Hi, I've got a new one for you. Our customers run fabrication and press shops and move heavy containers between bays with forklifts that block the aisles. They want a battery cart on rails with a lifting deck. It drives in under a container on its stand, picks it up, takes it away and sets it down elsewhere. It runs unattended, but a person must be able to take over. We'd build about 20 a year. It's a middle-priced product: it has to last, but nobody pays for show.

It carries 12 t, spread over at least 2 m of length, with the centre of mass up to 250 mm along and 130 mm across from the middle. Cranes sometimes land half of that on one edge first, and the deck mustn't rock. Container undersides are 750 mm above the rail, and I want 70 mm clear both driving in and carrying off. Stand legs are 1,950 mm apart and the bays are 3.4 m long. Rails are 24 kg/m with a 51 mm head, 1,200 mm between the heads. Travel at 18 m/min or better, lift or lower within 30 s, and stop within 0.3 m, because people cross the track. The emergency stop has to reach PL d of ISO 13849-1. Give it four hours between charges. Chargers are 48 V, and our test bench takes motors up to 2.2 kW.

If power fails, they must still get the load down and tow the cart away. Fitters need to work safely under a raised deck. The customers' cranes lift 5 t, and the cart goes onto its track in one piece. We're a steel fabrication shop: the lathe takes 1,000 mm between centres and about 300 mm across, and nothing we own can machine a whole welded frame.

**Design reasoning**

**What 12 t does at each corner**

The stands fix the heights. A deck whose strips stand 660 mm above the rail passes 90 mm under a container, and 200 mm of lift carries it 110 mm clear. Those 660 mm divide into 50 under the skirts, 465 of body, a gap of 43, a deck 92 thick and strips of 10.

I put the lift points at 750 mm along and 480 mm across from the middle. With the load at its permitted offset, the worst corner carries 117.7/4 × (1 + 250/750 + 130/480) = 47 kN. A quarter of the deck, which weighs about 1.2 t, makes it 50 kN. Half the load landing on one end of the strips asks about 44 kN of each near corner and pulls up with 9 kN at each far one. If it also lands 130 mm off the middle, these become up to 55 and 13 kN. So the lift must hold the deck down as well as up.

**Four cylinders instead of a scissor**

A scissor table guides itself, but it starts almost flat. With its arms at 10 degrees, a horizontal cylinder would push 130/tan 10° = 740 kN. Four upright cylinders share 130 kN directly, and the body is deep enough to hang them by their head flanges beside the axles.

Bore 80 gives 5,027 mm² each, so 12 t and the deck need 6.4 MPa on average and 10 MPa at the worst corner. A 12 L/min pump raises the deck at 10 mm/s and needs about 1.3 kW of oil power. A four-section gear divider keeps the rods in step, which is simpler than four measured and controlled valves. A double holding valve on each cylinder locks both sides of the piston. It bears 80 kN upward and, at 10 MPa on the 55 mm rod's side, holds down 26 kN.

The cylinders keep the deck level, so the four 60 mm posts only locate it. Long bushes would jam as the deck bends. Each post therefore runs in one bush, 30 mm long with its flange, with 0.8 mm of play, and the rear bushes are oval along the cart. Two tilt sensors stop the pump at 0.6 degrees. Domed pads between rods and deck keep bending out of the rods.

**A frame that hardly bends**

The axles are 950 mm from the middle, only 200 mm beyond the cylinders. A corner's 50 kN puts 10 kN m into the side beam. That beam is a box 164 mm deep: two 20 mm webs between the 12 mm top plate and a 12 mm flange, stressed to about 22 MPa. Lowered, the deck rests on pads over the axles.

The deck has two 160 x 80 x 10 hollow girders over the cylinders, with cross girders, bearers and ribs under a 12 mm plate. Half the load landing on one end of the raised deck is the worst case for a girder. Two 100 x 10 mm strips over the girders carry the container, and end 125 mm short of the deck at each end. With the offset across, 37 kN at 600 mm would stress a girder to about 230 MPa if the plate gave no help; at the deck's very end it would be 275. A loose hatch of 880 x 600 mm opens the equipment bay.

Frame and deck are mainly S355; the floor, rims, side ribs, rest pads, cover bars and covers are S235. At 20 a year there is no case for tooling, so plates are laser-cut, bars and sections sawn, and both frames welded upside down on their own plates. As we can't machine the whole frame, the axle pads are drilled from one template after welding, and shims of 1 to 5 mm make all four wheels bear.

**Axles longer than the lathe**

An axle with bearings outboard of the wheels is 1,485 mm long, and the lathe takes 1,000. I make it from two 42CrMo4 stubs, 547.5 mm long, shrunk into a 670 mm tube of 140 x 25. The worst wheel carries about 53 kN, 102 mm from its bearing, which makes 5.4 kN m. That is 76 MPa in the 90 mm wheel seat and 55 MPa at the tube's mouth, before side forces from the flanges.

The wheels have a 300 mm tread and measure 1,180 mm over their inside flanges. At 340 mm across they are too large for the lathe, so they are sand cast and milled. The bearings are spherical roller type 22214, one located and one floating on each axle.

**One driven axle**

At 15.9 t and an assumed rolling resistance of 1.5 %, the cart needs 2.3 kN. A 2.2 kW, 14 N m motor through 70.3:1 at 86 % gives 850 N m, or 5.7 kN at the tread. With the load offset away from it, the drive axle still carries 62 kN, which grips with 9.4 kN at a friction of 0.15. A second drive would add cost without need.

The reducer sits on the axle and is held by a pinned arm. With the wheel and a loose spacer off, it slides off the stub. The spring-applied double brake's 23 N m becomes 1,620 N m at the axle. The gears' own drag can raise that to about 1,880, slightly over the reducer's rated 1,800, so its supplier must agree to that short load.

**Keeping people out of harm**

A laser scanner at each end bars travel toward whatever it sees. Pressure-sensitive edges behind the deck's rim stop lowering. Stop buttons on all four corners act through two channels on a safety relay, which drops two contactors in series for each motor and opens two relays in series to the brake.

For work under the deck, two steel stays fold up and latch. Their crowns are round about their pins, so the deck's weight doesn't load the latches. A stay that isn't folded bars lowering and travel. Four loose props then go under the girders.

**Power, cables and hoses**

Two 51.2 V, 100 Ah packs slide in behind side doors. The controls are in a drawer at one end that pulls out 300 mm, and its cable loops roll in a tray above the axle. Power for the motors and the drawer runs along one side beam; the main signal cables share the other with the charging leads. Leads to the deck hang in loops that give the 200 mm of stroke. The main oil hoses are wire-braided, run through holes of their own and bend at six diameters.

**Assembly and service**

The painted frame takes its wheelsets from below, then guides, cylinders, pump unit and drawer from above and the end. The deck is craned on, and its posts line up the guide housings before these are tightened. Batteries, covers and the hatch come last. The packs and the hand pump are reached from the sides.

**Check against the brief**

- **12 t at the given offset:** met by calculation; a proof load must confirm it.
- **70 mm clear of the stands:** met, 90 mm driving in and 110 mm level carrying off. With the deck at its tilt limit both ways, a container as long as the bay still has about 82 over the stand legs.
- **Width and length:** met, 1,750 mm between legs 1,950 mm apart, and 3,056 mm over the scanner brackets in a bay of 3,400 mm.
- **Track:** met, with 10 mm of play on each side.
- **Travel speed:** met, 20 m/min at rated motor speed, where 18 are asked.
- **Lift and lower:** met, 20 s each of the 30 s allowed.
- **Stopping within 0.3 m:** to be tested. With 9.4 kN of grip, 15.9 t stops in about 0.1 m once the brake has closed. Full braking asks at least 10.8 kN, so the wheels may slide, and oily rails lengthen the stop.
- **PL d:** to be validated. With a single brake, on one axle, one fault could lose the stop. So the motor has a double brake, whose two independent halves share the 23 N m: either alone gives half of the 10.8 kN above, which stops the cart in about 0.2 m once it has closed. A dead half wouldn't show in use, so fitters test each alone at every service, with only the other one's coil fed. The validation must also cover that interval, and the shafts and gears that both halves share.
- **Four hours:** to be tested. The packs hold 10.2 kWh, which allows 2.5 kW on average; I expect about 1.4 kW in steady loaded travel.
- **48 V and 2.2 kW:** met by both motors. The 48 V chargers must be able to give the packs 58.4 V.
- **Half the load on an edge:** met for the cylinders, whose valves bear 80 kN and hold down 26 kN each, and for the cart if the container's underside is flat. On the deck's very end, 31 kN m would tip the cart against 36 kN m that hold it down, and a crane's jolt could use that up. The strips end 125 mm sooner, which leaves 59 × 0.4 = 24 kN m. Being 10 mm high, they meet a flat underside first up to a slant of 4.5 degrees along the cart. Across it, the deck's long edge is touched first from 1.7 degrees on, but 59 × 0.25 = 15 kN m can't tip the cart sideways against 24 kN m. Feet or cross runners could still land beyond the strips' ends, so a container that has any there must not be craned onto the cart.
- **Unattended, with a person able to take over:** to be tested. A PLC drives the cart; a radio remote, a plug-in pendant or the drawer's selectors override it.
- **Power failure:** met. A hand pump lowers the load in 85 strokes, and a lever frees the brake for towing. Each end beam has a towing eye for a rigid bar, as nothing else holds the cart back once it is free to roll. The eye comes out through the end cover, 530 mm off the middle to clear the drawer. At 10 kN, over four times the rolling resistance, its 70 x 12 mm plate bears 19 MPa beside the 26 mm hole.
- **Safe work under the deck:** not met yet, as it takes four loose props that the model that follows leaves out. They need a drawing of their own before release, and must come with the cart. The stays keep the empty deck from sinking, but they stand near the centreline, so with them alone the locked cylinders and the posts would have to keep it from tipping sideways. Once both stays are up, a prop goes round each rest pad, under both ends of both girders. It is a 100 x 100 x 4 mm square tube, 238 mm high in a gap of 243, with its foot open on one side. The safety edges hang lower than that, so it goes in lying down. At 258 mm from corner to corner it can't turn under a girder, so a twist of its 400 mm handle stands it up between the rim and the girder, where 323 mm are free. A push then slides it under the girder, with the open side of its foot ahead; no arm goes under the deck. The deck's 12 kN loads the four with about 3 MPa.
- **5 t crane:** met at an estimated 3.9 t. The lugs are under the top plate's edge, so lifting needs a spreader with C hooks, whose mass counts too and may be 1.1 t at most.
- **Built to last:** not shown. The buyer must tell us how many lifts and hard landings to expect; the fatigue of the deck's welds and of the axles' shrunk seats must then be worked out before release.
- **Middle price:** not costed.

design.py (build123d, millimetres) builds the pieces and their assembly, and ends with product, the parts list, where each made piece names the folder of its shop programs. Its other words: bodies: what moves as one, the first standing still; joins: how the copies of a body hold; joints: a tree, each at 0 in the pose drawn; holds_by: the pair that keeps a setting, or hand, or load; stops: copies that meet at the end of a range; couples: gears, screws, belts and cables; rolls: how it runs on the floor; cables: drawn only; order: each copy with the way it comes from, and how far; show: about six seconds of the product at work; along: threaded on before the wire is fixed; carries: the load of its use; yearly: how many are made in a year; spec: the ratings, loads, sizes and flows of such a product; drives: what moves each axis; tools: tool points with their payload; unit: two parts of one bought reducer or screw. Part 1 of 4:

FILE: design.py
"""Rail guided transfer cart for 12 t, with a deck that four cylinders lift.
It is laid out with x along the rails, toward the control drawer; CART turns that end to the front (-y)."""

import functools
import math

from build123d import *


# ---------------------------------------------------------------- main sizes
LENGTH, WIDTH, CUT = 2950, 1750, 170  # deck and top plate, and the cut at their corners
RAIL_TOP = 20  # the cart stands on its wheel flanges; 24 kg/m rails at 1200 inner gauge would reach this high
SKIRT_Z, BODY_TOP, DECK_TOP = RAIL_TOP + 50, RAIL_TOP + 515, RAIL_TOP + 650
INSET = 15  # skirts and deck rim stand this far inside the plates above them
STROKE = 200
PLATE, WALL, HEAVY, SHEET = 12, 20, 25, 3  # frame plate, webs and bulkheads, seats and lugs, covers
SIDE_Y, END_X = WIDTH / 2 - INSET, LENGTH / 2 - INSET  # outer faces of the covers
SKIRT_CUT = CUT - INSET * (2 - math.sqrt(2))
UNDER = BODY_TOP - PLATE
CLEAR = {3: 3.4, 4: 4.5, 5: 5.5, 6: 6.6, 8: 9, 10: 11, 12: 13.5, 16: 17.5, 20: 22}  # clearance holes
PITCH = {3: 0.5, 4: 0.7, 5: 0.8, 6: 1, 8: 1.25, 10: 1.5, 12: 1.75, 16: 2, 20: 2.5}

# ---------------------------------------------------------------- covers
SEAM = 2
SIDE_SEAM_X, END_SEAM_Y = 1237, 637
SEAM_SCREW = 20  # from a seam to the screws beside it
TOP_ROW, MID_ROW, LOW_ROW, DOOR_ROW = 485, 330, 100, 392  # heights of the cover screws
SIDE_TAB_X, END_TAB_Y = 470, 250
COVER_TOP = UNDER - 1
DOOR_X, DOOR_TOP, DOOR_SCREW = 245, 410, 17
LUG_X, LUG_WINDOW, LUG_WINDOW_Z, LUG_WINDOW_CUT = 700, 160, 360, 22
METER_AT, METER, METER_BODY = (1125, 320), (126, 68, 6), (116, 58, 35)
METER_BUTTON_AT, METER_BUTTON_D, METER_KEYPAD_H = (42, -18), 11, 22
NAME_PLATE_AT, NAME_PLATE = (-1125, 292), (190, 155, 1)
WINDOW_Y, WINDOW_Z = 368, (122, 365)
CHARGER_AT, CHARGER_D, CHARGER_SCREWS = (-450, 250), 60, [(u, v) for u in (-35, 35) for v in (-35, 35)]  # charging socket in the rear cover
ANTENNA, ANTENNA_Z, ANTENNA_THREAD = (70, 18), 250, 16  # on the two plain corners
PUMP_WINDOW, PUMP_WINDOW_Z, BRAKE_WINDOW = (150, 230), 130, (140, 90)  # hand holes in the far side and the rear cover
CORNER_FACE = SKIRT_CUT * math.sqrt(2)
CORNER_WING = END_X - SKIRT_CUT - SIDE_SEAM_X - SEAM / 2
CORNER_LINE = [(-CORNER_FACE / 2 - CORNER_WING / math.sqrt(2), CORNER_WING / math.sqrt(2)), (-CORNER_FACE / 2, 0), (CORNER_FACE / 2, 0), (CORNER_FACE / 2 + CORNER_WING / math.sqrt(2), CORNER_WING / math.sqrt(2))]
POCKET_R, POCKET_Z = 105, (118, 339)
LIGHT_BACK, LIGHT_D, LIGHT_BASE, LIGHT_LENS, LIGHT_RING = 50, 38, 15, 47, 6
STOP_Z = 446
PANEL_HOLE = 22.3  # IEC 60947-5-1
SCANNER, SCANNER_BASE, SCANNER_HOOD, SCANNER_SCREW = 60, 32, 38, 22
SCANNER_WINDOW, SCANNER_WINDOW_AT = (8, 14, 1.5), (8, 19)  # over its status lamps
BRACKET_Z, BRACKET_H, BRACKET_OUT, BRACKET_W = 364, 78, 68, 66
BRACKET_LINE = [(BRACKET_OUT, BRACKET_H), (0, BRACKET_H), (0, 0), (BRACKET_OUT, 0)]
BRACKET_SCREW, SCANNER_PLUG_Z, SCANNER_X = (25, 54), 22, 36  # on the bracket

# ---------------------------------------------------------------- frame, behind the covers
BEAM_X, WEB_H = 1280, 140
WEB_IN, WEB_OUT = 665, 790  # outer faces of a box beam's two webs
BAR = 10  # posts, tabs, sills and hangers are flat bar
FRAME_Y = SIDE_Y - SHEET - BAR  # their inner faces
FLANGE_IN = WEB_IN - 15
FLANGE_TOP = UNDER - WEB_H
BEAM_Z = FLANGE_TOP - PLATE
SILL_Z, SILL_H = 82, 40
FLOOR_TOP, FLOOR = SILL_Z + SILL_H, PLATE
POST_W, TAB_H, WELD_BEVEL = 80, 65, 5
BULKHEAD_X, CROSS_X = 600, 900  # the lift seats lie between these faces
CHANNEL = (WEB_H, 60, 8)
LANE_Y, LANE_Z, GROMMET_HOLE, HOSE_HOLE_Z = 620, FLANGE_TOP + WEB_H / 2, 60, 162
LANE_STEP, DROP_X = 14, 1000  # pitch of the cables in a lane, and where the first turns off to the drawer
CLAMP_X, CLAMP_Y, CLAMP_SCREW, CLAMP_FOOT = DROP_X + 2.5 * LANE_STEP, 400, 24, 8
# The drawer's cable loops roll in a tray under the front cross beam, which keeps them off the axle and the stop discs.
TRAY_X, TRAY_Y, TRAY_Z, TRAY_T, TRAY_FLANGE, TRAY_LIP, TRAY_HOLE = (826, 1095), 345, 292, 2, 40, 20, (40, 338)
TRAY_ACROSS = [(-TRAY_Y - TRAY_FLANGE, FLANGE_TOP - TRAY_T), (-TRAY_Y, FLANGE_TOP - TRAY_T), (-TRAY_Y, TRAY_Z), (TRAY_Y, TRAY_Z), (TRAY_Y, FLANGE_TOP - TRAY_T), (TRAY_Y + TRAY_FLANGE, FLANGE_TOP - TRAY_T)]
TRAY_ALONG = [(TRAY_X[0], FLANGE_TOP - 3), (TRAY_X[0], TRAY_Z), (TRAY_X[1] - TRAY_T, TRAY_Z), (TRAY_X[1] - TRAY_T, TRAY_Z - TRAY_LIP)]
TRAY_RELIEF = 3 * TRAY_T  # its walls stop this far short of the corners
TRAY_SCREWS = [(CROSS_X + x, s * (TRAY_Y + TRAY_FLANGE / 2)) for x in (22, 48) for s in (-1, 1)]
BAY, LIFT_OPENING = (1040, 1200), (280, 165, 635)
LUG_R, LUG_Z, LUG_HOLE = 32, 483, 26
TOW_Y, TOW_Z, TOW_REACH, TOW_W, TOW_HOLE = 530, FLANGE_TOP + 10, 210, 70, 26  # beside the drawer, and under the scanners' view

# ---------------------------------------------------------------- running gear
AXLE_X, TREAD_D, FLANGE_D = 950, 300, 340
AXLE_Z = RAIL_TOP + TREAD_D / 2
WHEEL_Y, WHEEL_W, WHEEL_FLANGE, WHEEL_ROOT = 565, 115, 25, 5  # 1180 over the flanges, for 1200 gauge
WHEEL_LEAD, WHEEL_WEB, HUB_R, RIM_R = 8, (28, 62), 75, 120
WEB_HOLES, WEB_HOLE = (HUB_R + RIM_R, 6, 30), 9  # for clamping and pulling
WHEEL_BORE, SHRINK = 90, 0.08  # H7/t6
WHEEL_KEY, GEAR_KEY, MOTOR_KEY, BRAKE_KEY = (25, 14, 90, 9), (28, 16, 90, 10), (8, 7, 45, 4), (8, 7, 20, 4)  # DIN 6885: width, height, length, depth in the shaft
# An axle is two stubs shrunk into a tube, as the lathe takes 1000 between centres
TUBE_Y, TUBE_D, TUBE_BORE, STUB_D, SPIGOT = 335, 140, 90, 100, 140
STUB_Y = TUBE_Y - SPIGOT
SPACER_D, SPACER_BORE, SPACER, SEAL_D = 121, STUB_D + 0.2, 30, 80  # with the wheel and this loose spacer off, the reducer slides off the stub
BEARING, BEARING_Y, FLOAT = (70, 125, 31), 712, 2  # 22214
SEAL = (SEAL_D, 110, 10)
HOUSING_Y, HOUSING_W, HOUSING_L, HOUSING_TOP, HOUSING_R, HOUSING_SHOULDER, HOUSING_LIP = 688, 74, 220, 90, 88, 60, 4
HOUSING_STOCK, HOUSING_SPOT = 2, 66  # milled off its seat, and off its shoulders from this far out
HOUSING_BOLT, HOUSING_DOWEL, DOWEL, DOWEL_DEPTH = 86, 45, (12, 30), 14
CAP_D, CAP_T, CAP_PCD, CAP_BORE, CAP_FLOOR = 168, 12, 148, 113, 8
CAP_SPIGOT = HOUSING_Y + HOUSING_W - BEARING_Y - BEARING[2] - FLOAT
END_PLATE, END_PCD = (84, 10), 40
PAD, SHIM = (260, 100, 28), 3  # shims are picked from 1 to 5 thick, on test rails, so that all four wheels bear
PAD_Y, PAD_Z = HOUSING_Y + HOUSING_W / 2, AXLE_Z + HOUSING_TOP + SHIM
PAD_OFFSET = 11  # the pad's middle lies outboard of the housing's, clear of the wheel
CHEEK_FOOT, CHEEK_TOP, CHEEK_GAP = 240, 400, 56
CHEEK_H = BEAM_Z - PAD_Z - PAD[2]

# ---------------------------------------------------------------- travel drive
STAGES = [(2.5, 17, 70, 37, 60), (1.5, 17, 64, 101, 38), (1.25, 15, 68, 143, 22)]  # from the axle: module, pinion, wheel, where the teeth start, their width
SHAFT_X = [sum(m * (a + b) / 2 for m, a, b, _, _ in STAGES[:k]) for k in range(4)]
RATIO = math.prod(b / a for _, a, b, _, _ in STAGES)
REDUCER_Y = WHEEL_Y - SPACER
CASE, CASE_WALL, MOTOR_FACE = (15, 185), 18, 255  # along the axle from the spacer
ARM_AT, ARM_W, ARM_ROOM, TORQUE_PIN = (300, 150), 40, 5, 25  # the arm finds its own place on the pin, between welded brackets
MOTOR_D, MOTOR_L, MOTOR_FLANGE = 170, 320, (200, 14)
MOTOR_PCD, MOTOR_SPIGOT, MOTOR_SHAFT = 215, 180, (28, 60)  # IEC 60072 FF215, on a square flange that clears the floor
BRAKE_D, BRAKE_L, BRAKE_PCD, BRAKE_SHAFT = 148, 104, 132, 25  # two halves, one behind the other
RELEASE_Z, RELEASE_L = 25, 245  # the brake's hand release reaches to the rear cover
ENCODER_PCD = 74
MOTOR_NM, MOTOR_RPM, GEAR_EFFICIENCY = 14, 1500, 0.86

# ---------------------------------------------------------------- lift
LIFT_X, LIFT_Y, GUIDE_Y = (BULKHEAD_X + CROSS_X) / 2, 480, 260
SEAT_IN, SEAT_TOP = 160, FLANGE_TOP + HEAVY
BORE, ROD, BARREL_D, BARREL_Z, GLAND_TOP = 80, 55, 100, 110, 470
BARREL_ROOM = 3  # all round a barrel in its seat, which is cut before welding; the flange's screws place the cylinder
BARREL_FLANGE, BARREL_BOLT, PORT_Z, HOSE_Z, DOWN_HOSE_Z = (160, 25), 60, 126, 152, 176
VALVE_X = (BARREL_D / 2 - 3, 100, 120)  # from the cylinder's axis: port face, valve's front, hose fitting's end
VALVE_Z, OVERRUN = (108, 192), 5  # the holding valve's block; the piston's spare travel at each end
PIPE_X, PIPE_Z = 88, (VALVE_Z[1] + 18, LANE_Z - 18)  # the steel pipe from the holding valve up to the rod side's elbow
WORK_MPA, RELIEF_MPA, PUMP_LITRES = 8, 10, 12
# The cylinders, locked both ways, keep the deck level and hold it down; the posts only locate it. Each runs in one short bush, in which it can lean 25 mrad;
# seat (3), sag under 12 t (6) and the lean at which the pump stops (10.5) ask 19.5. The rear bushes are oval, as the sag spreads the posts by up to 4.5 along the cart.
GUIDE_D, GUIDE_PLAY, GUIDE_FLOAT, POST_Z, POST_HEAD = 60, 0.8, 5, 112, 76
BUSH_D, BUSH_L, BUSH_FLANGE, GREASE_Z, GREASE_HOLE = 80, 25, (92, 5), 12, 4
GUIDE_BODY, GUIDE_FLANGE, GUIDE_PCD, GUIDE_TOP = 100, (172, 20), 146, 490
GUIDE_SET, ROD_FLOAT = 4, 3  # a housing shifts this far each way on its seat, and a rod's pad in its pocket, to suit the two weldments
GUIDE_HOLE, GUIDE_WASHER = 13 + 2 * GUIDE_SET, (35, 13, 5)
GUIDE_Z = POST_Z + STROKE
STOP_DISC, STOP_T, POST_RING, POST_RING_T, POST_PCD = 120, 20, 134, 16, 104  # each bears 48 kN if the pump runs on to its relief
RETAINER, RETAINER_BACK, RETAINER_T, RETAINER_SCREW, NECK = (115, 280), 75, HEAVY, 115, 36  # a rod pulls on it with 8 kN to lower the deck, and with 26 kN (230 MPa) at most to hold it down
ROD_PAD_T, ROD_PAD_R = 14, 120
REST_PAD_D = 80
PROP_X, PROP_Y, PROP_L, PROP_H, PROP_SWING, PROP_PIN = 1250, 100, 220, 32, 92, 20  # the stays stand over the end beams
PROP_Z, PROP_FOOT = 18, (195, 215)  # the pin over the top plate; the foot on which the folded stay lies
PROP_PLAY, CROSS_PIN, STOP_PIN = 0.1, (6, PROP_H), (10, 24)
LEVER_OUT, LEVER_GAP, LEVER_R, LEVER_ANGLE = 95, 1.5, 60, 30  # a stay's lever: from the stay toward the cart's end, off the latch lug, its length and its lead
LATCH_D, LATCH_PITCH, LATCH_BOLT, LATCH_TRAVEL, LATCH_HOLE = 16, 1.5, 8, 8, 12  # the index plunger that is its knob; its bolt has 2 of room all round
STAY_SWITCH_D, STAY_SWITCH_PITCH, STAY_SWITCH_R, STAY_SWITCH_TAIL = 12, 1, 34, 30
SWITCH_Y, SWITCH_BRACKET_W, SWITCH_SCREW = SEAT_IN + 4, 56, (14, 22)
SWITCH_LINE = [(38, FLANGE_TOP), (0, FLANGE_TOP), (0, SKIRT_Z + 2)]
SWITCH_SHEET, SWITCH_SET = 4, 4  # each switch is set this far up or down in its slot
SWITCH_Z = (POST_Z - STOP_T + 2, POST_Z + STROKE - 2)  # the stop disc's edge passes them 2 before each end
LIMIT_GAP, LIMIT_BARREL, LIMIT_PLUG = 6, 59, 20  # the gap lets the disc swing aside as the deck leans
LIMIT_NOSE = GUIDE_Y - STOP_DISC / 2 - LIMIT_GAP - SWITCH_Y
LIMIT_TAIL = LIMIT_NOSE - LIMIT_BARREL - LIMIT_PLUG

# ---------------------------------------------------------------- deck
RIM_H = 80
DECK_UNDER = DECK_TOP - PLATE
RIM_Z = DECK_UNDER - RIM_H
HATCH, HATCH_EYE = (880, 600), 380
STRIP, STRIP_SHORT = (100, BAR), 125  # the container stands on two strips, which end this far short of the deck's ends, so that a load landing there can't tip the cart
GIRDER, BEARER = (160, RIM_H, 10, 20), (80, RIM_H, 8, 16)  # width, height, wall, corner radius
GIRDER_L, SPAN = 2 * (END_X - PLATE), 2 * LIFT_Y - GIRDER[0]
RIB_L, RIB_X = SIDE_Y - PLATE - LIFT_Y - GIRDER[0] / 2, (-1100, -LIFT_X, -HATCH[0] / 2, 0, HATCH[0] / 2, LIFT_X, 1100)
BEARER_X = (HATCH[0] / 2, 1020, PROP_X)
HATCH_RIB_L, HATCH_RIB_X = HATCH[1] - BEARER[0] - 10, [160 * k for k in range(-2, 3)]  # 240 MPa at most with 12 t on a foot of 300 x 300
BLOCK_W, BLOCK_Y, BLOCK_T, BLOCK_POCKET = 150, (185, 625), 40, 22
BLOCK_Z = RIM_Z - BLOCK_T
# Safety edges run all round, right behind the rim, on flat rails that are welded to it
EDGE, EDGE_CARRIER, EDGE_RAIL, EDGE_SCREW = (25, 16), 6, (30, BAR), 50
EDGE_BACK, CORNER_RAIL_LEG = PLATE + 14, 130  # from the rim's face to an edge's middle; from the rim's corner to a corner rail's end
END_RAIL_L, END_RAIL_TAPS, SIDE_RAIL_L, SIDE_RAIL_TAPS = 790, (-340, 0, 340), 2330, (-950, -600, -200, 200, 600, 950)
EDGE_X, EDGE_Y, RIB_Y = END_X - EDGE_BACK, SIDE_Y - EDGE_BACK, SIDE_Y - PLATE - RIB_L / 2
EDGE_CABLE = (1335, 470)
TILT, TILT_FOOT, TILT_SCREW = (40, 36, 22), 6, 27  # a tilt sensor under the middle of each girder, which stays level as the deck bends
CLIP_X, CLIP_SCREW, CLIP = 260, 14, (12, 1)  # a P-clip holds its lead: along the girder, from the lead to its screw, its band
VENT = 8

# ---------------------------------------------------------------- equipment bay
BATTERY, BATTERY_Y, UNIT_FOOT = (400, 460, 230), 330, 5
BATTERY_LIP, BATTERY_SCREW = 45, (150, BATTERY[1] + 27)  # a pack slides in against a stop; its screws and its plug are right behind the door
PACK_PLUG, PLUG_NOSE, PACK_PLUG_Z, POLE_PITCH = (70, 45, 40), (50, 25, 24), 190, 18
PLUG_GRIP = 0.04
GUIDE_ANGLE = (40, 4)
BUS_STUDS, BUS_STUD_H = (-45, -15, 15, 45), 14
HAND_PUMP_AT, HAND_PUMP_FEET, HAND_PUMP_PORTS, HAND_PUMP_IN = (-380, 745), [(-60, 0), (60, 0)], (-20, 0, 20), 65
HAND_PORTS, HAND_PORT_H = (-32, 0, 32), 85  # on the power unit: raise, tank, lower
PUMP_Y, PUMP_AXIS, PUMP_FEET = -120, 115, [(x, y) for x in (-330, 20) for y in (-135, 135)]
DIVIDER_Y, DIVIDER_FEET, DIVIDER_OUT = 200, [(x, y) for x in (-58, 58) for y in (-62, 62)], 30
MANIFOLD_AT, MANIFOLD, MANIFOLD_FEET, MANIFOLD_OUT = (170, 78), (50, 70, 90), [(0, -47), (0, 47)], (40, 17, DOWN_HOSE_Z - FLOOR_TOP)
SENSOR_X, SENSOR_Y, SENSOR, SENSOR_SCREW = 530, (-200, 170, 410), (80, 40), 32  # tag reader; two docking switches, three widths apart, out of each other's field
JUNCTION, JUNCTION_SCREW, JUNCTION_PLUG = (140, 94, 40), 50, 100
TRUNK_PLUG = (32, 55)  # M27, 26 poles, on the lid
JUNCTION_ROWS, JUNCTION_TIERS, BAY_JUNCTION_Z = (-34, 0, 34), (11, 29), 300
POWER_D, TRUNK_D, LEAD_D, WIRE_D, HOSE_D, DOWN_HOSE_D, THIN_HOSE_D, PIPE_D, BEND = 10, 10, 5, 4, 17, 13, 8, 8, 3.5  # cables and hoses, and their bend radius in diameters
BRAID_BEND, FERRULE_L = 6, 50  # the wire-braided hoses, EN 857 2SC DN10 and DN6, bend wider, and only beyond their ferrules

# ---------------------------------------------------------------- control drawer
BOX_X, BOX_Y, BOX_Z, BOX_T = (1122, 1446), 345, (140, 348), 2
BOX_LINE = [(BOX_X[0], BOX_Z[1]), (BOX_X[0], BOX_Z[0]), (BOX_X[1], BOX_Z[0]), (BOX_X[1], BOX_Z[1] - BOX_T)]
LID_LIP = 330
LID_LINE = [(BOX_X[1] + BOX_T, LID_LIP), (BOX_X[1] + BOX_T, BOX_Z[1] + BOX_T), (BOX_X[0], BOX_Z[1] + BOX_T)]
LID_RAIL, LID_SCREW = (250, 10, 6), 110  # with the drawer out, the lid's screws stand clear of the cart and it slides off forward
LID_RAIL_X, LID_RAIL_Y = 1310, BOX_Y - BOX_T - LID_RAIL[1] / 2
LID_SCREWS = [(LID_RAIL_X + x, y) for x in (-LID_SCREW, LID_SCREW) for y in (-LID_RAIL_Y, LID_RAIL_Y)]
BUTTON_Y, BUTTON_Z = [-84 + 62 * k for k in range(6)], 231
LEGEND, LEGEND_Z = (25, 15, 1), 25  # the label in each device's holder, and how far above the device
HANDLE_Y, HANDLE_Z, HANDLE = 0, 193, (90, 6, 26)
SLIDE, SLIDE_Z, SLIDE_SCREWS, DRAWER_OUT = (400, 76, 19), 178, (1171, 1421), 300
HANGER_W, HANGER_SCREW, SIDE_SCREW_X = 60, 20, (1196, 1396)
# inside the drawer
CHASSIS_X, CHASSIS_Y, CHASSIS_T, CHASSIS_SCREWS = (1135, 1375), 332, 8, [(x, s * y) for x, y in ((1147, 72), (1363, 48)) for s in (-1, 1)]
CHASSIS_TOP = BOX_Z[0] + BOX_T + CHASSIS_T
ENTRY_Y, ENTRY_Z, ENTRY, ENTRY_SCREW = 210, 300, (260, 44, 17), 122
ENTRY_HOLES = (-100, -70, -40, -10, 15, 40, 100)
ENTRY_CUT = (226, 24)
DEVICES = {  # middle, size, fixing holes from the middle
    "controller": ((1265, -265), (190, 124, 55), [(x, y) for x in (-87, 87) for y in (-52, 52)]),
    "fuse": ((1225, -170), (120, 36, 40), [(-53, 0), (53, 0)]),
    "main": ((1335, -160), (70, 64, 55), [(-29, 0), (29, 0)]),
    "travel": ((1335, -93), (70, 64, 55), [(-29, 0), (29, 0)]),
    "pump": ((1250, -110), (70, 64, 55), [(-29, 0), (29, 0)]),
    "pump fuse": ((1172, -110), (70, 36, 40), [(-29, 0), (29, 0)]),
    "converter": ((1192, -28), (110, 70, 40), [(-48, 0), (48, 0)]),
    "receiver": ((1195, 222), (90, 130, 40), [(-38, 0), (38, 0)]),
}
EAR = 4  # thickness of their fixing ears
DIN_X, DIN_Y, DIN_SCREWS = 1305, (-55, 326), (-35, 135, 306)  # rail 35 x 7.5, EN 60715
ON_RAIL = {"safety": (-28, (99, 45, 105)), "module": (6, (99, 22.5, 105)), "plc": (83, (100, 125, 81)), "terminals": (236, (102, 172, 58))}
BOARD_AT, BOARD, BOARD_HOLES, STANDOFF = (1198, 85), (96, 120, 1.6), [(x, y) for x in (-43, 43) for y in (-55, 55)], 10
CHANNEL_Y, BOARD_PLUG_X, BOARD_PLUG_H, SUPPLY_PLUG_Y, INPUT_PLUG_Y, READ_BACK_PLUG_Y = [24 * (k - 1.5) for k in range(4)], 39, 14, 30, -20, 44  # the relay board's terminals

X, Y, Z = Vector(1, 0, 0), Vector(0, 1, 0), Vector(0, 0, 1)
CART = Rot(0, 0, -90)
BASE = (Align.CENTER, Align.CENTER, Align.MIN)
HUNG = (Align.CENTER, Align.CENTER, Align.MAX)
FOOT = (Align.CENTER, Align.MIN)


# ================================================================ shapes that many pieces share
def at(origin, x=X, z=Z):
    return Plane(origin, x, z).location


def ring_of(pcd, count, start=0):
    return [(pcd / 2 * math.cos(a), pcd / 2 * math.sin(a)) for a in (math.radians(start + 360 * k / count) for k in range(count))]


def polar(r, angle):
    return r * math.cos(math.radians(angle)), r * math.sin(math.radians(angle))


def mirrored(*points):
    return [(s * u, v) for u, v in points for s in (-1, 1)]


def octagon():
    x, y = LENGTH / 2, WIDTH / 2
    return [(x - CUT, -y), (x, CUT - y), (x, y - CUT), (x - CUT, y), (CUT - x, y), (-x, y - CUT), (-x, CUT - y), (CUT - x, -y)]


def turned(profile):
    """A solid of revolution about z through the points (radius, z)."""
    with BuildPart() as part:
        with BuildSketch(Plane.XZ):
            Polygon(*profile, align=None)
        revolve(axis=Axis.Z)
    return part.part


def bent(line, t, r):
    """The section of a sheet that lies left of the line, bent at its corners with the inside radius r."""
    points = [Vector(p) for p in line]
    normals = [Z.cross(b - a).normalized() for a, b in zip(points, points[1:])]
    other = [p + (m + n) * t / (1 + m.dot(n)) for p, m, n in zip(points, normals[:1] + normals, normals + normals[-1:])]
    with BuildSketch() as section:
        Polygon(*points, *other[::-1], align=None)
        for k in range(1, len(points) - 1):
            left = normals[k - 1].cross(normals[k]).Z > 0
            fillet(section.vertices().sort_by_distance(points[k])[0], r + t if left else r)
            fillet(section.vertices().sort_by_distance(other[k])[0], r if left else r + t)
    return section.sketch


def tapped(d, depth):
    """The room of a blind tapped hole that goes down from z = 0; the drill goes three pitches deeper."""
    core, floor = (d - PITCH[d]) / 2, -depth - 3 * PITCH[d]
    return turned([(0, 0), (d / 2, 0), (d / 2, -depth), (core, -depth), (core, floor), (0, floor)])


def flat_bar(width, z0, z1, holes=(), d=8, butt=False):
    """An upright bar behind a cover, with holes at (across, height); one that is butt welded on a sill has a bevel for the bead."""
    with BuildPart() as bar:
        with BuildSketch():
            with Locations((0, z0)):
                Rectangle(width, z1 - z0, align=FOOT)
            with Locations(*holes):
                Circle(d / 2, mode=Mode.SUBTRACT)
        extrude(amount=-BAR)
        if butt:
            chamfer(bar.edges().group_by(Axis.Y)[0].sort_by(Axis.Z)[-1], WELD_BEVEL)
    return bar.part


def box_tube(section, length, tapped_at=()):
    """A rectangular hollow section along x, standing on z = 0, with a vent for welding."""
    width, height, wall, r = section
    with BuildPart() as tube:
        with BuildSketch(Plane.YZ):
            with Locations((0, height / 2)):
                RectangleRounded(width, height, r)
                RectangleRounded(width - 2 * wall, height - 2 * wall, r - wall, mode=Mode.SUBTRACT)
        extrude(amount=length / 2, both=True)
        Cylinder(VENT / 2, 2 * wall, align=BASE, mode=Mode.SUBTRACT)
        for point in tapped_at:
            with Locations(point):
                Cylinder(5 / 2, 2 * wall, align=BASE, mode=Mode.SUBTRACT)
    return tube.part


def keyseat(key, d, z):
    """The room of a parallel key in a shaft along z, on its +y side."""
    width, height, length, depth = key
    with BuildPart() as seat:
        with BuildSketch(Plane((0, d / 2 - depth, z), Z, Y)):
            SlotOverall(length, width)
        extrude(amount=height)
    return seat.part


def keyway_top(key, d):
    return d / 2 + key[1] - key[3] + 0.4


# ================================================================ frame
def make_top_plate():
    width, y0, y1 = LIFT_OPENING
    with BuildPart() as plate:
        with BuildSketch():
            Polygon(*octagon(), align=None)
            RectangleRounded(*BAY, 50, mode=Mode.SUBTRACT)
            with GridLocations(2 * LIFT_X, y0 + y1, 2, 2):
                RectangleRounded(width, y1 - y0, 20, mode=Mode.SUBTRACT)
            with GridLocations(2 * EDGE_CABLE[0], 2 * EDGE_CABLE[1], 2, 2):
                Circle(GROMMET_HOLE / 2, mode=Mode.SUBTRACT)
            with Locations((CLAMP_X, -CLAMP_Y), (CLAMP_X, CLAMP_Y)), GridLocations(0, 2 * CLAMP_SCREW, 1, 2):
                Circle(6 / 2, mode=Mode.SUBTRACT)
        extrude(amount=PLATE)
    return plate.part


def make_beam_web():
    with BuildPart() as web:
        Box(2 * BEAM_X, WEB_H, WALL, align=BASE)
    return web.part


def make_beam_flange():
    with BuildPart() as flange:
        Box(2 * BEAM_X, FRAME_Y - FLANGE_IN, PLATE, align=BASE)
    return flange.part


def make_diaphragm():
    with BuildPart() as plate:
        Box(WEB_OUT - WEB_IN - 2 * WALL, WEB_H, PLATE)
        chamfer(plate.edges().filter_by(Axis.Z), 15)  # passes the long seams and vents the beam
    return plate.part


def make_cross_beam(junction=False):
    height, width, wall = CHANNEL
    with BuildPart() as beam:
        with BuildSketch(Plane.YZ):
            Rectangle(height, width, align=FOOT)
            with Locations((0, wall)):
                Rectangle(height - 2 * wall, width, align=FOOT, mode=Mode.SUBTRACT)
        extrude(amount=WEB_IN, both=True)
        with Locations(*mirrored((JUNCTION_SCREW, STOP_Z - LANE_Z) if junction else (LANE_Y, 0))):
            Cylinder((5 if junction else GROMMET_HOLE) / 2, wall, align=BASE, mode=Mode.SUBTRACT)
        if not junction:
            with Locations(*[at((y, -height / 2, x - CROSS_X), X, Y) for x, y in TRAY_SCREWS]):
                Cylinder(6 / 2, wall, align=BASE, mode=Mode.SUBTRACT)
    return beam.part


def make_end_beam():
    return make_cross_beam(junction=True)


BULKHEAD_HOLES = mirrored((LANE_Y, LANE_Z), (LIFT_Y, HOSE_HOLE_Z))  # cable lanes, hoses


def make_bulkhead():
    half = [(FRAME_Y, SILL_Z), (FRAME_Y, BEAM_Z), (FLANGE_IN, BEAM_Z), (FLANGE_IN, FLANGE_TOP), (WEB_IN, FLANGE_TOP), (WEB_IN, UNDER - 10), (WEB_IN - 10, UNDER)]
    with BuildPart() as wall:
        with BuildSketch():
            Polygon(*half, *[(-u, v) for u, v in half[::-1]], align=None)
            with Locations(*BULKHEAD_HOLES):
                Circle(GROMMET_HOLE / 2, mode=Mode.SUBTRACT)
            with Locations(*mirrored((JUNCTION_SCREW, BAY_JUNCTION_Z))):
                Circle(5 / 2, mode=Mode.SUBTRACT)
        extrude(amount=WALL)
    return wall.part


def make_floor():
    with BuildPart() as floor:
        with BuildSketch():
            Rectangle(2 * (BULKHEAD_X - WALL), 2 * FRAME_Y)
            with Locations(*[(x, PUMP_Y + y) for x, y in PUMP_FEET], *[(x, DIVIDER_Y + y) for x, y in DIVIDER_FEET], *[(MANIFOLD_AT[0] + x, MANIFOLD_AT[1] + y) for x, y in MANIFOLD_FEET]):
                Circle(8 / 2, mode=Mode.SUBTRACT)
            with GridLocations(2 * BATTERY_SCREW[0], 2 * (BATTERY_Y + BATTERY_SCREW[1]), 2, 2):
                Circle(8 / 2, mode=Mode.SUBTRACT)
            with Locations(HAND_PUMP_AT), Locations(*HAND_PUMP_FEET):
                Circle(8 / 2, mode=Mode.SUBTRACT)
            with Locations(*[(SENSOR_X, y) for y in SENSOR_Y]):
                Circle(20 / 2, mode=Mode.SUBTRACT)  # the sensors' plugs
                with Locations(*mirrored((SENSOR_SCREW, 0))):
                    Circle(5 / 2, mode=Mode.SUBTRACT)
        extrude(amount=FLOOR)
    return floor.part


def make_lift_seat():
    with BuildPart() as seat:
        with BuildSketch():
            with Locations((0, SEAT_IN)):
                Rectangle(CROSS_X - BULKHEAD_X, WEB_IN - SEAT_IN, align=FOOT)
            with Locations((0, LIFT_Y)):
                Circle(BARREL_D / 2 + BARREL_ROOM, mode=Mode.SUBTRACT)
                with GridLocations(2 * BARREL_BOLT, 2 * BARREL_BOLT, 2, 2):
                    Circle(16 / 2, mode=Mode.SUBTRACT)
                with GridLocations(0, 2 * RETAINER_SCREW, 1, 2):
                    Circle(32 / 2, mode=Mode.SUBTRACT)  # a key reaches the retainer's screws
                with GridLocations(2 * PIPE_X, 0, 2, 1):
                    Circle(HEAVY / 2, mode=Mode.SUBTRACT)  # the rod side's pipe, on either hand
            with Locations((0, GUIDE_Y)):
                Circle(GUIDE_BODY / 2 + GUIDE_SET, mode=Mode.SUBTRACT)
                with Locations(*ring_of(GUIDE_PCD, 4, 45)):
                    Circle(GUIDE_HOLE / 2, mode=Mode.SUBTRACT)
            with Locations(*mirrored((SWITCH_SCREW[0], SWITCH_Y + SWITCH_SCREW[1]))):
                Circle(8 / 2, mode=Mode.SUBTRACT)
        extrude(amount=HEAVY)
    return seat.part


def make_lifting_lug():
    with BuildPart() as lug:
        with BuildSketch():
            with BuildLine():
                Polyline((LUG_R, LUG_Z + LUG_R), (0, LUG_Z + LUG_R), (0, FLANGE_TOP + 10), (10, FLANGE_TOP), (20, FLANGE_TOP), end := (LUG_R * (1 + math.cos(math.radians(25))), LUG_Z - LUG_R * math.sin(math.radians(25))))
                ThreePointArc(end, (2 * LUG_R, LUG_Z), (LUG_R, LUG_Z + LUG_R))
            make_face()
            with Locations((LUG_R, LUG_Z)):
                Circle(LUG_HOLE / 2, mode=Mode.SUBTRACT)
        extrude(amount=HEAVY / 2, both=True)
    return lug.part


def make_towing_eye():
    """It comes out through the end cover, for a rigid bar with a fork and an upright pin."""
    with BuildPart() as eye:
        with BuildSketch():
            Rectangle(TOW_REACH, TOW_W, align=(Align.MIN, Align.CENTER))
            with Locations((TOW_REACH, 0)):
                Circle(TOW_W / 2)
                Circle(TOW_HOLE / 2, mode=Mode.SUBTRACT)
        extrude(amount=PLATE / 2, both=True)
    return eye.part


def make_axle_pad():
    with BuildPart() as pad:
        with Locations((0, PAD_OFFSET)):
            Box(*PAD, align=BASE)
        with Locations(*mirrored((HOUSING_BOLT, 0))):
            Hole(20 / 2)
        with Locations(*mirrored((HOUSING_DOWEL, 0))):
            Hole(DOWEL[0] / 2)
    return pad.part


def make_housing_shim():
    """Its slots let it slide in past the slackened bolts and the dowels."""
    with BuildPart() as shim:
        with BuildSketch():
            Rectangle(HOUSING_L, HOUSING_W)
            for x, width in mirrored((HOUSING_BOLT, CLEAR[20]), (HOUSING_DOWEL, CLEAR[12])):
                SlotCenterPoint((x, -HOUSING_W / 2), (x, 0), width, mode=Mode.SUBTRACT)
        extrude(amount=SHIM)
    return shim.part


def make_pedestal_cheek():
    with BuildPart() as cheek:
        with BuildSketch():
            Polygon((-CHEEK_FOOT / 2, 0), (CHEEK_FOOT / 2, 0), (CHEEK_TOP / 2, CHEEK_H - 12), (CHEEK_TOP / 2, CHEEK_H), (-CHEEK_TOP / 2, CHEEK_H), (-CHEEK_TOP / 2, CHEEK_H - 12), align=None)
        extrude(amount=PLATE / 2, both=True)
    return cheek.part


def make_pedestal_rib():
    with BuildPart() as rib:
        with BuildSketch():
            Rectangle(CHEEK_GAP, CHEEK_H, align=FOOT)
        extrude(amount=PLATE / 2, both=True)
    return rib.part


def make_side_sill():
    return flat_bar(2 * SIDE_SEAM_X + POST_W, SILL_Z, FLOOR_TOP, mirrored((DOOR_X - DOOR_SCREW, LOW_ROW), (DOOR_X + DOOR_SCREW, LOW_ROW), (SIDE_SEAM_X - SEAM_SCREW, LOW_ROW)))


def make_end_sill():
    return flat_bar(2 * END_SEAM_Y + POST_W, SILL_Z, FLOOR_TOP, mirrored((END_SEAM_Y - SEAM_SCREW, LOW_ROW)))


def make_seam_post():
    return flat_bar(POST_W, FLOOR_TOP, UNDER, mirrored((SEAM_SCREW, TOP_ROW), (SEAM_SCREW, MID_ROW)), butt=True)


def make_door_post():
    return flat_bar(POST_W, FLOOR_TOP, UNDER, mirrored((DOOR_SCREW, DOOR_ROW)), butt=True)


def make_cover_tab():
    return flat_bar(POST_W, UNDER - TAB_H, UNDER, [(0, TOP_ROW)])


def make_drawer_hanger():
    return flat_bar(HANGER_W, BOX_Z[0], UNDER, [(0, SLIDE_Z - HANGER_SCREW), (0, SLIDE_Z + HANGER_SCREW)], CLEAR[6])


def make_battery_guide():
    leg, wall = GUIDE_ANGLE
    with BuildPart() as guide:
        with BuildSketch(Plane.YZ):
            Polygon((0, 0), (leg, 0), (leg, wall), (wall, wall), (wall, leg), (0, leg), align=None)
        extrude(amount=BATTERY[0] / 2, both=True)
    return guide.part


def make_loop_tray():
    """The leads slide out over its rounded lip; those of the limit switches come in by a grommet in its back."""
    with BuildPart() as tray:
        extrude(Plane.YZ.offset(TRAY_X[0] + TRAY_RELIEF) * bent(TRAY_ACROSS, TRAY_T, TRAY_T), amount=TRAY_X[1] - TRAY_X[0] - 2 * TRAY_RELIEF, dir=X)
        extrude(Plane.XZ * bent(TRAY_ALONG, TRAY_T, TRAY_T), amount=TRAY_Y - TRAY_RELIEF, both=True)
        with BuildSketch(Plane.YZ.offset(TRAY_X[0])):
            with Locations(TRAY_HOLE):
                Circle(GROMMET_HOLE / 2)
        extrude(amount=TRAY_T, mode=Mode.SUBTRACT)
        with Locations(*[(x, y, FLANGE_TOP) for x, y in TRAY_SCREWS]):
            Hole(CLEAR[6] / 2, TRAY_T)
    return tray.part


def make_torque_bracket():
    with BuildPart() as bracket:
        with BuildSketch():
            Rectangle(CHANNEL[1], FLANGE_TOP - AXLE_Z - ARM_AT[1], align=FOOT)
            Circle(CHANNEL[1] / 2)
            Circle(TORQUE_PIN / 2, mode=Mode.SUBTRACT)
        extrude(amount=PLATE / 2, both=True)
    return bracket.part


def make_rest_pad():
    with BuildPart() as pad:
        Cylinder(REST_PAD_D / 2, RIM_Z - BODY_TOP, align=BASE)
    return pad.part


def make_prop_lug():
    with BuildPart() as lug:
        with BuildSketch() as outline:
            with Locations((0, -PROP_Z)):
                Rectangle(60, 2 * PROP_Z, align=FOOT)
            chamfer(outline.vertices().group_by(Axis.Y)[-1], 14)
            Circle(PROP_PIN / 2, mode=Mode.SUBTRACT)
        extrude(amount=PLATE / 2, both=True)
    return lug.part


LATCH_HOLES = [polar(LEVER_R, LEVER_ANGLE + swing) for swing in (0, PROP_SWING)]
STAY_SWITCH_AT = polar(STAY_SWITCH_R, LEVER_ANGLE)
STOP_PIN_AT = polar(LEVER_R, LEVER_ANGLE + PROP_SWING + math.degrees(math.asin((PROP_H + STOP_PIN[0]) / 2 / LEVER_R)))


def make_latch_lug():
    """The pin's outer bearing. The lever's bolt drops into it with the stay folded or upright; its switch sees the folded lever.
    The upright lever stops on a pin beside the bolt's hole and from the same jig, so that no cut edge or weld comes between the two."""
    with BuildPart() as lug:
        with BuildSketch():
            Circle(LEVER_R + LATCH_D)
            with Locations((0, -PROP_Z)):
                Rectangle(4 * LEVER_R, 2 * LEVER_R, align=FOOT, mode=Mode.INTERSECT)
            Circle(PROP_PIN / 2, mode=Mode.SUBTRACT)
            with Locations(*LATCH_HOLES):
                Circle(LATCH_HOLE / 2, mode=Mode.SUBTRACT)
            with Locations(STAY_SWITCH_AT):
                Circle(STAY_SWITCH_D / 2, mode=Mode.SUBTRACT)
            with Locations(STOP_PIN_AT):
                Circle(STOP_PIN[0] / 2, mode=Mode.SUBTRACT)
        extrude(amount=PLATE)
    return lug.part


def make_stay_lever():
    with BuildPart() as lever:
        with BuildSketch():
            SlotCenterPoint((LEVER_R / 2, 0), (0, 0), PROP_H)
            with Locations((LEVER_R, 0)):
                Circle(LATCH_D / 2, mode=Mode.SUBTRACT)
            Circle(PROP_PIN / 2, mode=Mode.SUBTRACT)
        extrude(amount=HEAVY)
        with Locations(at((0, 0, HEAVY / 2), X, Y)):
            Hole(CROSS_PIN[0] / 2)
    return lever.part


def make_prop():
    """Its heel clears the top plate, and its crown is round about the pin, so the deck's weight goes straight into the pin at any lean that the latch allows."""
    half, (near, far) = PROP_H / 2, PROP_FOOT
    end = math.sqrt(PROP_L**2 - half**2)
    with BuildPart() as prop:
        with BuildSketch():
            with BuildLine():
                Polyline((0, -half), (near - 4, -half), (near, -PROP_Z), (far, -PROP_Z), (end, -half))
                ThreePointArc((end, -half), (PROP_L, 0), (end, half))
                Line((end, half), (0, half))
                CenterArc((0, 0), half, 90, 180)
            make_face()
            Circle(PROP_PIN / 2, mode=Mode.SUBTRACT)
        extrude(amount=HEAVY / 2, both=True)
        with Locations(at((0, 0, 0), X, Y)):
            Hole(CROSS_PIN[0] / 2, PROP_H)
    return prop.part


CIRCLIP = {25: (23.9, 1.2, 1.3)}  # DIN 471: groove, ring's thickness, groove's width
TORQUE_FORK, PROP_GRIP = ARM_W + 2 * (ARM_ROOM + PLATE), HEAVY + 1 + 2 * PLATE
TORQUE_SHIM, TORQUE_SHIMS = (35, TORQUE_PIN, 1), 2  # DIN 988, behind the circlip; as many are fitted as the welded, painted fork leaves room for
TORQUE_GRIP = TORQUE_FORK + TORQUE_SHIMS * TORQUE_SHIM[2]
PIN_HEAD, PIN_TAIL = 5, 6
PROP_PIN_ENDS = (-PROP_GRIP / 2 - 2, LEVER_OUT + HEAVY + 2)
CROSS_HOLES = [at((0, 0, 0), X, Y), Rot(0, 0, LEVER_ANGLE) * at((0, 0, LEVER_OUT + HEAVY / 2), X, Y)]  # for the stay and its lever


def pin_profile(d, grip):
    """A headed pin from its tip at the top; the head bears on z = 0."""
    r, head = d / 2 - 0.03, d / 2 + 3.5
    return [(r - 1, grip + PIN_TAIL), (r, grip + PIN_TAIL - 1), (r, 0), (head, 0), (head, -PIN_HEAD)]


def headed_pin(d, grip):
    groove, _, width = CIRCLIP[d]
    with BuildPart() as pin:
        add(turned([(0, grip + PIN_TAIL), *pin_profile(d, grip), (0, -PIN_HEAD)]))
        with BuildSketch(Plane.XY.offset(grip + 0.1)):
            Circle(d)
            Circle(groove / 2, mode=Mode.SUBTRACT)
        extrude(amount=width, mode=Mode.SUBTRACT)
    return pin.part


def make_torque_pin():
    return headed_pin(TORQUE_PIN, TORQUE_GRIP)


def make_prop_pin():
    r, (z0, z1) = (PROP_PIN - PROP_PLAY) / 2, PROP_PIN_ENDS
    with BuildPart() as pin:
        add(turned([(0, z0), (r - 1, z0), (r, z0 + 1), (r, z1 - 1), (r - 1, z1), (0, z1)]))
        with Locations(*CROSS_HOLES):
            Hole(CROSS_PIN[0] / 2)
    return pin.part


def make_switch_bracket():
    with BuildPart() as bracket:
        extrude(bent(SWITCH_LINE, SWITCH_SHEET, SWITCH_SHEET), amount=SWITCH_BRACKET_W / 2, both=True)
        with Locations(*[at((SWITCH_SCREW[1], FLANGE_TOP, z), X, Y) for z in (-SWITCH_SCREW[0], SWITCH_SCREW[0])]):
            Hole(CLEAR[8] / 2, 2 * SWITCH_SHEET)
        with BuildSketch(Plane.YZ):
            with Locations(*[(z, 0) for z in SWITCH_Z]):
                SlotCenterToCenter(2 * SWITCH_SET, 18.5)
        extrude(amount=SWITCH_SHEET, mode=Mode.SUBTRACT)
    return bracket.part


# ================================================================ covers
SIDE_SCREWS = mirrored((SIDE_SEAM_X - SEAM_SCREW, TOP_ROW), (SIDE_SEAM_X - SEAM_SCREW, LOW_ROW), (SIDE_TAB_X, TOP_ROW), (DOOR_X + DOOR_SCREW, LOW_ROW))
DOOR_SCREWS = mirrored((DOOR_X - DOOR_SCREW, DOOR_ROW), (DOOR_X - DOOR_SCREW, LOW_ROW))
END_SCREWS = [*mirrored((END_SEAM_Y - SEAM_SCREW, TOP_ROW), (END_SEAM_Y - SEAM_SCREW, LOW_ROW), (END_TAB_Y, TOP_ROW)), (END_SEAM_Y - SEAM_SCREW, MID_ROW)]
LAMP_CORNER_SCREWS, PLAIN_CORNER_SCREWS = [(-1, TOP_ROW), (1, TOP_ROW)], [(-1, TOP_ROW), (1, TOP_ROW), (-1, MID_ROW)]  # wing, height


def make_side_skirt(meter=False):
    with BuildPart() as skirt:
        with BuildSketch():
            with Locations((0, SKIRT_Z)):
                Rectangle(2 * SIDE_SEAM_X - SEAM, COVER_TOP - SKIRT_Z, align=FOOT)
                Rectangle(2 * DOOR_X + SEAM, DOOR_TOP + SEAM / 2 - SKIRT_Z, align=FOOT, mode=Mode.SUBTRACT)
            with Locations(*mirrored((LUG_X, LUG_WINDOW_Z))):
                u, c, h = LUG_WINDOW / 2, LUG_WINDOW_CUT, BODY_TOP - LUG_WINDOW_Z
                Polygon((c - u, 0), (u - c, 0), (u, c), (u, h), (-u, h), (-u, c), align=None, mode=Mode.SUBTRACT)
            with Locations(*SIDE_SCREWS):
                Circle(CLEAR[8] / 2, mode=Mode.SUBTRACT)
            if meter:
                with Locations(METER_AT):
                    Rectangle(METER_BODY[0] + 0.6, METER_BODY[1] + 0.6, mode=Mode.SUBTRACT)
            else:
                with Locations((-HAND_PUMP_AT[0], PUMP_WINDOW_Z)):
                    RectangleRounded(*PUMP_WINDOW, 20, align=FOOT, mode=Mode.SUBTRACT)
        extrude(amount=SHEET)
    return skirt.part


def make_meter_skirt():
    return make_side_skirt(meter=True)


def make_battery_door():
    with BuildPart() as door:
        with BuildSketch():
            with Locations((0, SKIRT_Z)):
                Rectangle(2 * DOOR_X - SEAM, DOOR_TOP - SEAM / 2 - SKIRT_Z, align=FOOT)
            with Locations(*DOOR_SCREWS):
                Circle(CLEAR[8] / 2, mode=Mode.SUBTRACT)
        extrude(amount=SHEET)
    return door.part


def make_rear_cover(window=False):
    with BuildPart() as cover:
        with BuildSketch():
            with Locations((0, SKIRT_Z)):
                Rectangle(2 * END_SEAM_Y - SEAM, COVER_TOP - SKIRT_Z, align=FOOT)
            with Locations(*END_SCREWS):
                Circle(CLEAR[8] / 2, mode=Mode.SUBTRACT)
            with Locations(*mirrored((BRACKET_SCREW[0], BRACKET_Z + BRACKET_SCREW[1]))):
                Circle(CLEAR[5] / 2, mode=Mode.SUBTRACT)
            with Locations((0, BRACKET_Z + SCANNER_PLUG_Z)):
                Circle(16 / 2, mode=Mode.SUBTRACT)
            with Locations((-TOW_Y, TOW_Z)):
                Rectangle(TOW_W + 10, PLATE + 10, mode=Mode.SUBTRACT)  # passes the towing eye
            if window:
                with Locations((0, WINDOW_Z[0])):
                    RectangleRounded(2 * WINDOW_Y, WINDOW_Z[1] - WINDOW_Z[0], 10, align=FOOT, mode=Mode.SUBTRACT)
            else:
                with Locations(CHARGER_AT):
                    Circle(CHARGER_D / 2 + 0.5, mode=Mode.SUBTRACT)
                    with Locations(*CHARGER_SCREWS):
                        Circle(CLEAR[5] / 2, mode=Mode.SUBTRACT)
                with Locations((REDUCER_Y - MOTOR_FACE - MOTOR_L - RELEASE_Z, AXLE_Z)):
                    RectangleRounded(*BRAKE_WINDOW, 20, mode=Mode.SUBTRACT)
        extrude(amount=SHEET)
    return cover.part


def make_front_cover():
    return make_rear_cover(window=True)


def on_wing(wing, z):
    """The place of a screw on the outside of a corner panel's wing."""
    along = Vector(wing, 1, 0).normalized()
    return at(Vector(wing * CORNER_FACE / 2, 0, z) + along * (CORNER_WING + SEAM / 2 - SEAM_SCREW), along, Vector(wing, -1, 0))


def make_plain_corner(lamp=False):
    with BuildPart() as corner:
        extrude(Pos(0, 0, SKIRT_Z) * bent(CORNER_LINE, SHEET, SHEET), amount=COVER_TOP - SKIRT_Z)
        with Locations(*[on_wing(*screw) for screw in (LAMP_CORNER_SCREWS if lamp else PLAIN_CORNER_SCREWS)]):
            Hole(CLEAR[8] / 2, 2 * SHEET)
        with BuildSketch(Plane.XZ):
            with Locations((0, STOP_Z)):
                Circle(PANEL_HOLE / 2)
            if lamp:
                with Locations((0, POCKET_Z[0])):
                    Rectangle(2 * POCKET_R, POCKET_Z[1] - POCKET_Z[0], align=FOOT)
            else:
                with Locations((0, ANTENNA_Z)):
                    Circle((ANTENNA_THREAD + 0.5) / 2)
        extrude(amount=-SHEET, mode=Mode.SUBTRACT)
    return corner.part


def make_lamp_corner():
    return make_plain_corner(lamp=True)


def make_pocket_back():
    with BuildPart() as back:
        with BuildSketch():
            Circle(POCKET_R + SHEET)
            Circle(POCKET_R, mode=Mode.SUBTRACT)
            Rectangle(3 * POCKET_R, 2 * POCKET_R, align=FOOT, mode=Mode.INTERSECT)
        extrude(amount=POCKET_Z[1] - POCKET_Z[0])
    return back.part


def make_pocket_floor(light=False):
    with BuildPart() as floor:
        with BuildSketch():
            Circle(POCKET_R + SHEET)
            Rectangle(3 * POCKET_R, 2 * POCKET_R, align=FOOT, mode=Mode.INTERSECT)
            if light:
                with Locations((0, LIGHT_BACK)):
                    Circle(PANEL_HOLE / 2, mode=Mode.SUBTRACT)
        extrude(amount=SHEET)
    return floor.part


def make_pocket_roof():
    return make_pocket_floor(light=True)

def make_scanner_bracket():
    with BuildPart() as bracket:
        extrude(bent(BRACKET_LINE, SHEET, SHEET), amount=BRACKET_W / 2, both=True)
        with Locations(*[at((0, BRACKET_SCREW[1], z), Y, X) for z in (-BRACKET_SCREW[0], BRACKET_SCREW[0])]):
            Hole(CLEAR[5] / 2, 2 * SHEET)
        with Locations(at((0, SCANNER_PLUG_Z, 0), Y, X)):
            Hole(14 / 2, 2 * SHEET)
        with Locations(*[at((SCANNER_X, 0, z), X, Y) for z in (-SCANNER_SCREW, SCANNER_SCREW)]):
            Hole(CLEAR[4] / 2, 2 * SHEET)
    return bracket.part


def make_name_plate():
    with BuildPart() as plate:
        with BuildSketch():
            RectangleRounded(*NAME_PLATE[:2], 3)
        extrude(amount=NAME_PLATE[2])
    return plate.part


# ================================================================ deck
def make_deck_plate():
    with BuildPart() as plate:
        with BuildSketch():
            Polygon(*octagon(), align=None)
            RectangleRounded(HATCH[0] + 2 * SEAM, HATCH[1] + 2 * SEAM, 20 + SEAM, mode=Mode.SUBTRACT)
        extrude(amount=PLATE)
    return plate.part


def make_hatch():
    with BuildPart() as hatch:
        with BuildSketch():
            RectangleRounded(*HATCH, 20)
            with Locations(*mirrored((HATCH_EYE, 0))):
                Circle(8 / 2, mode=Mode.SUBTRACT)  # M8 for lifting eyes
        extrude(amount=PLATE)
    return hatch.part


def make_carrying_strip():
    with BuildPart() as strip:
        Box(LENGTH - 2 * STRIP_SHORT, *STRIP, align=BASE)
    return strip.part


def make_hatch_rib():
    with BuildPart() as rib:
        Box(PLATE, HATCH_RIB_L, RIM_H, align=BASE)
    return rib.part


SIDE_RIM_L, END_RIM_L, MITRE = 2 * (END_X - SKIRT_CUT), 2 * (SIDE_Y - SKIRT_CUT), 22.5
MITRE_SLOPE = math.tan(math.radians(MITRE))


def rim(length):
    """A mitred flat bar along x, with its outer face on y = 0."""
    back = length / 2 - PLATE * MITRE_SLOPE
    with BuildPart() as bar:
        with BuildSketch():
            Polygon((-length / 2, 0), (length / 2, 0), (back, PLATE), (-back, PLATE), align=None)
        extrude(amount=RIM_H)
    return bar.part


def make_side_rim():
    return rim(SIDE_RIM_L)


def make_end_rim():
    return rim(END_RIM_L)


def make_corner_rim():
    return rim(CORNER_FACE)


GIRDER_TAPS = [(0, -TILT_SCREW), (0, TILT_SCREW), (CLIP_X, CLIP_SCREW)]


def make_girder():
    return box_tube(GIRDER, GIRDER_L, GIRDER_TAPS)


def make_cross_girder():
    return box_tube(GIRDER, SPAN)


def make_bearer():
    return box_tube(BEARER, SPAN)


def make_deck_rib():
    with BuildPart() as rib:
        with BuildSketch():
            Rectangle(RIB_L, RIM_H, align=FOOT)
            with Locations((-RIB_L / 2, 0)):
                RectangleRounded(2 * EDGE_RAIL[0] + 4, 2 * EDGE_RAIL[1] + 4, 3, mode=Mode.SUBTRACT)  # passes the edge rail
        extrude(amount=PLATE / 2, both=True)
    return rib.part


def edge_rail(length, taps):
    """A flat bar along x, behind a rim whose outer face lies on y = 0."""
    with BuildPart() as rail:
        with BuildSketch():
            with Locations((0, PLATE)):
                Rectangle(length, EDGE_RAIL[0], align=FOOT)
            with Locations(*[(x, EDGE_BACK) for x in taps]):
                Circle(5 / 2, mode=Mode.SUBTRACT)
        extrude(amount=EDGE_RAIL[1])
    return rail.part


def make_end_edge_rail():
    return edge_rail(END_RAIL_L, END_RAIL_TAPS)


def make_side_edge_rail():
    return edge_rail(SIDE_RAIL_L, SIDE_RAIL_TAPS)


def last_screw(rim_length):
    """From the middle of a safety edge to the screw at its end."""
    return rim_length / 2 - EDGE_BACK * MITRE_SLOPE - EDGE_SCREW


def round_corner(along, back):
    """A point that far along the next rim from a corner rim's end, and that far behind its face."""
    return CORNER_FACE / 2 + (along - back) / math.sqrt(2), (along + back) / math.sqrt(2)


def make_corner_edge_rail():
    inner = PLATE + EDGE_RAIL[0]
    half = [round_corner(PLATE * MITRE_SLOPE, PLATE), round_corner(CORNER_RAIL_LEG, PLATE), round_corner(CORNER_RAIL_LEG, inner), round_corner(inner * MITRE_SLOPE, inner)]
    with BuildPart() as rail:
        with BuildSketch():
            Polygon(*half, *[(-u, v) for u, v in half[::-1]], align=None)
            with Locations(*mirrored((last_screw(CORNER_FACE), EDGE_BACK), round_corner(EDGE_BACK * MITRE_SLOPE + EDGE_SCREW, EDGE_BACK))):
                Circle(5 / 2, mode=Mode.SUBTRACT)
        extrude(amount=EDGE_RAIL[1])
    return rail.part


BLOCK_TAPS = {16: [(0, LIFT_Y - RETAINER_SCREW), (0, LIFT_Y + RETAINER_SCREW)], 12: [(x, GUIDE_Y + y) for x, y in ring_of(POST_PCD, 4, 45)]}
BLOCK_TAP_DEPTH = 26


def make_lift_block():
    with BuildPart() as block:
        with Locations((0, sum(BLOCK_Y) / 2)):
            Box(BLOCK_W, BLOCK_Y[1] - BLOCK_Y[0], BLOCK_T, align=BASE)
        with Locations((0, LIFT_Y), (0, GUIDE_Y)):
            Cylinder(POST_HEAD / 2, BLOCK_POCKET, align=BASE, mode=Mode.SUBTRACT)  # for the rod pad and the post's head
        chamfer([e for e in block.edges().filter_by(GeomType.CIRCLE) if e.center().Z < 0.1], 1)
        for d, points in BLOCK_TAPS.items():
            with Locations(*[at((x, y, 0), X, -Z) for x, y in points]):
                add(tapped(d, BLOCK_TAP_DEPTH), mode=Mode.SUBTRACT)
    return block.part


# ================================================================ lift
ROD_PAD_D = POST_HEAD - 2 * ROD_FLOAT
ROD_PAD_SAG = ROD_PAD_R - math.sqrt(ROD_PAD_R**2 - (ROD_PAD_D / 2) ** 2)
POST_L = BLOCK_Z + BLOCK_POCKET - POST_Z
POST_TAP = 36
POST_PROFILE = [(GUIDE_D / 2 - 2, 0), ((GUIDE_D - GUIDE_PLAY) / 2, 4), ((GUIDE_D - GUIDE_PLAY) / 2, POST_L - BLOCK_POCKET - 0.8), (GUIDE_D / 2 + 0.8, POST_L - BLOCK_POCKET),
                (POST_HEAD / 2 - 0.15, POST_L - BLOCK_POCKET), (POST_HEAD / 2 - 0.15, POST_L - 1), (POST_HEAD / 2 - 1.15, POST_L)]
GUIDE_LOW, GUIDE_HIGH = GUIDE_Z - SEAT_TOP, GUIDE_TOP - SEAT_TOP
GUIDE_PROFILE = [(GUIDE_BODY / 2 - 1, GUIDE_LOW), (GUIDE_BODY / 2, GUIDE_LOW + 1), (GUIDE_BODY / 2, 0), (GUIDE_FLANGE[0] / 2, 0), (GUIDE_FLANGE[0] / 2, GUIDE_FLANGE[1]), (GUIDE_BODY / 2, GUIDE_FLANGE[1]), (GUIDE_BODY / 2, GUIDE_HIGH - 1), (GUIDE_BODY / 2 - 1, GUIDE_HIGH)]
BUSH_PRESS = 0.09
GUIDE_NIPPLE = at((GUIDE_BODY / 2, 0, GUIDE_HIGH - GREASE_Z), Z, X)
BUSH_PROFILE = [(BUSH_D / 2 - 0.6, BUSH_L), ((BUSH_D + BUSH_PRESS) / 2, BUSH_L - 2), ((BUSH_D + BUSH_PRESS) / 2, 0), (BUSH_FLANGE[0] / 2, 0), (BUSH_FLANGE[0] / 2, -BUSH_FLANGE[1])]


def bore_profile(d, z0, z1, lead=1):
    """A bore from z0 to z1 with a lead-in at both mouths."""
    way = math.copysign(lead, z1 - z0)
    return [(d / 2 + lead, z0), (d / 2, z0 + way), (d / 2, z1 - way), (d / 2 + lead, z1)]
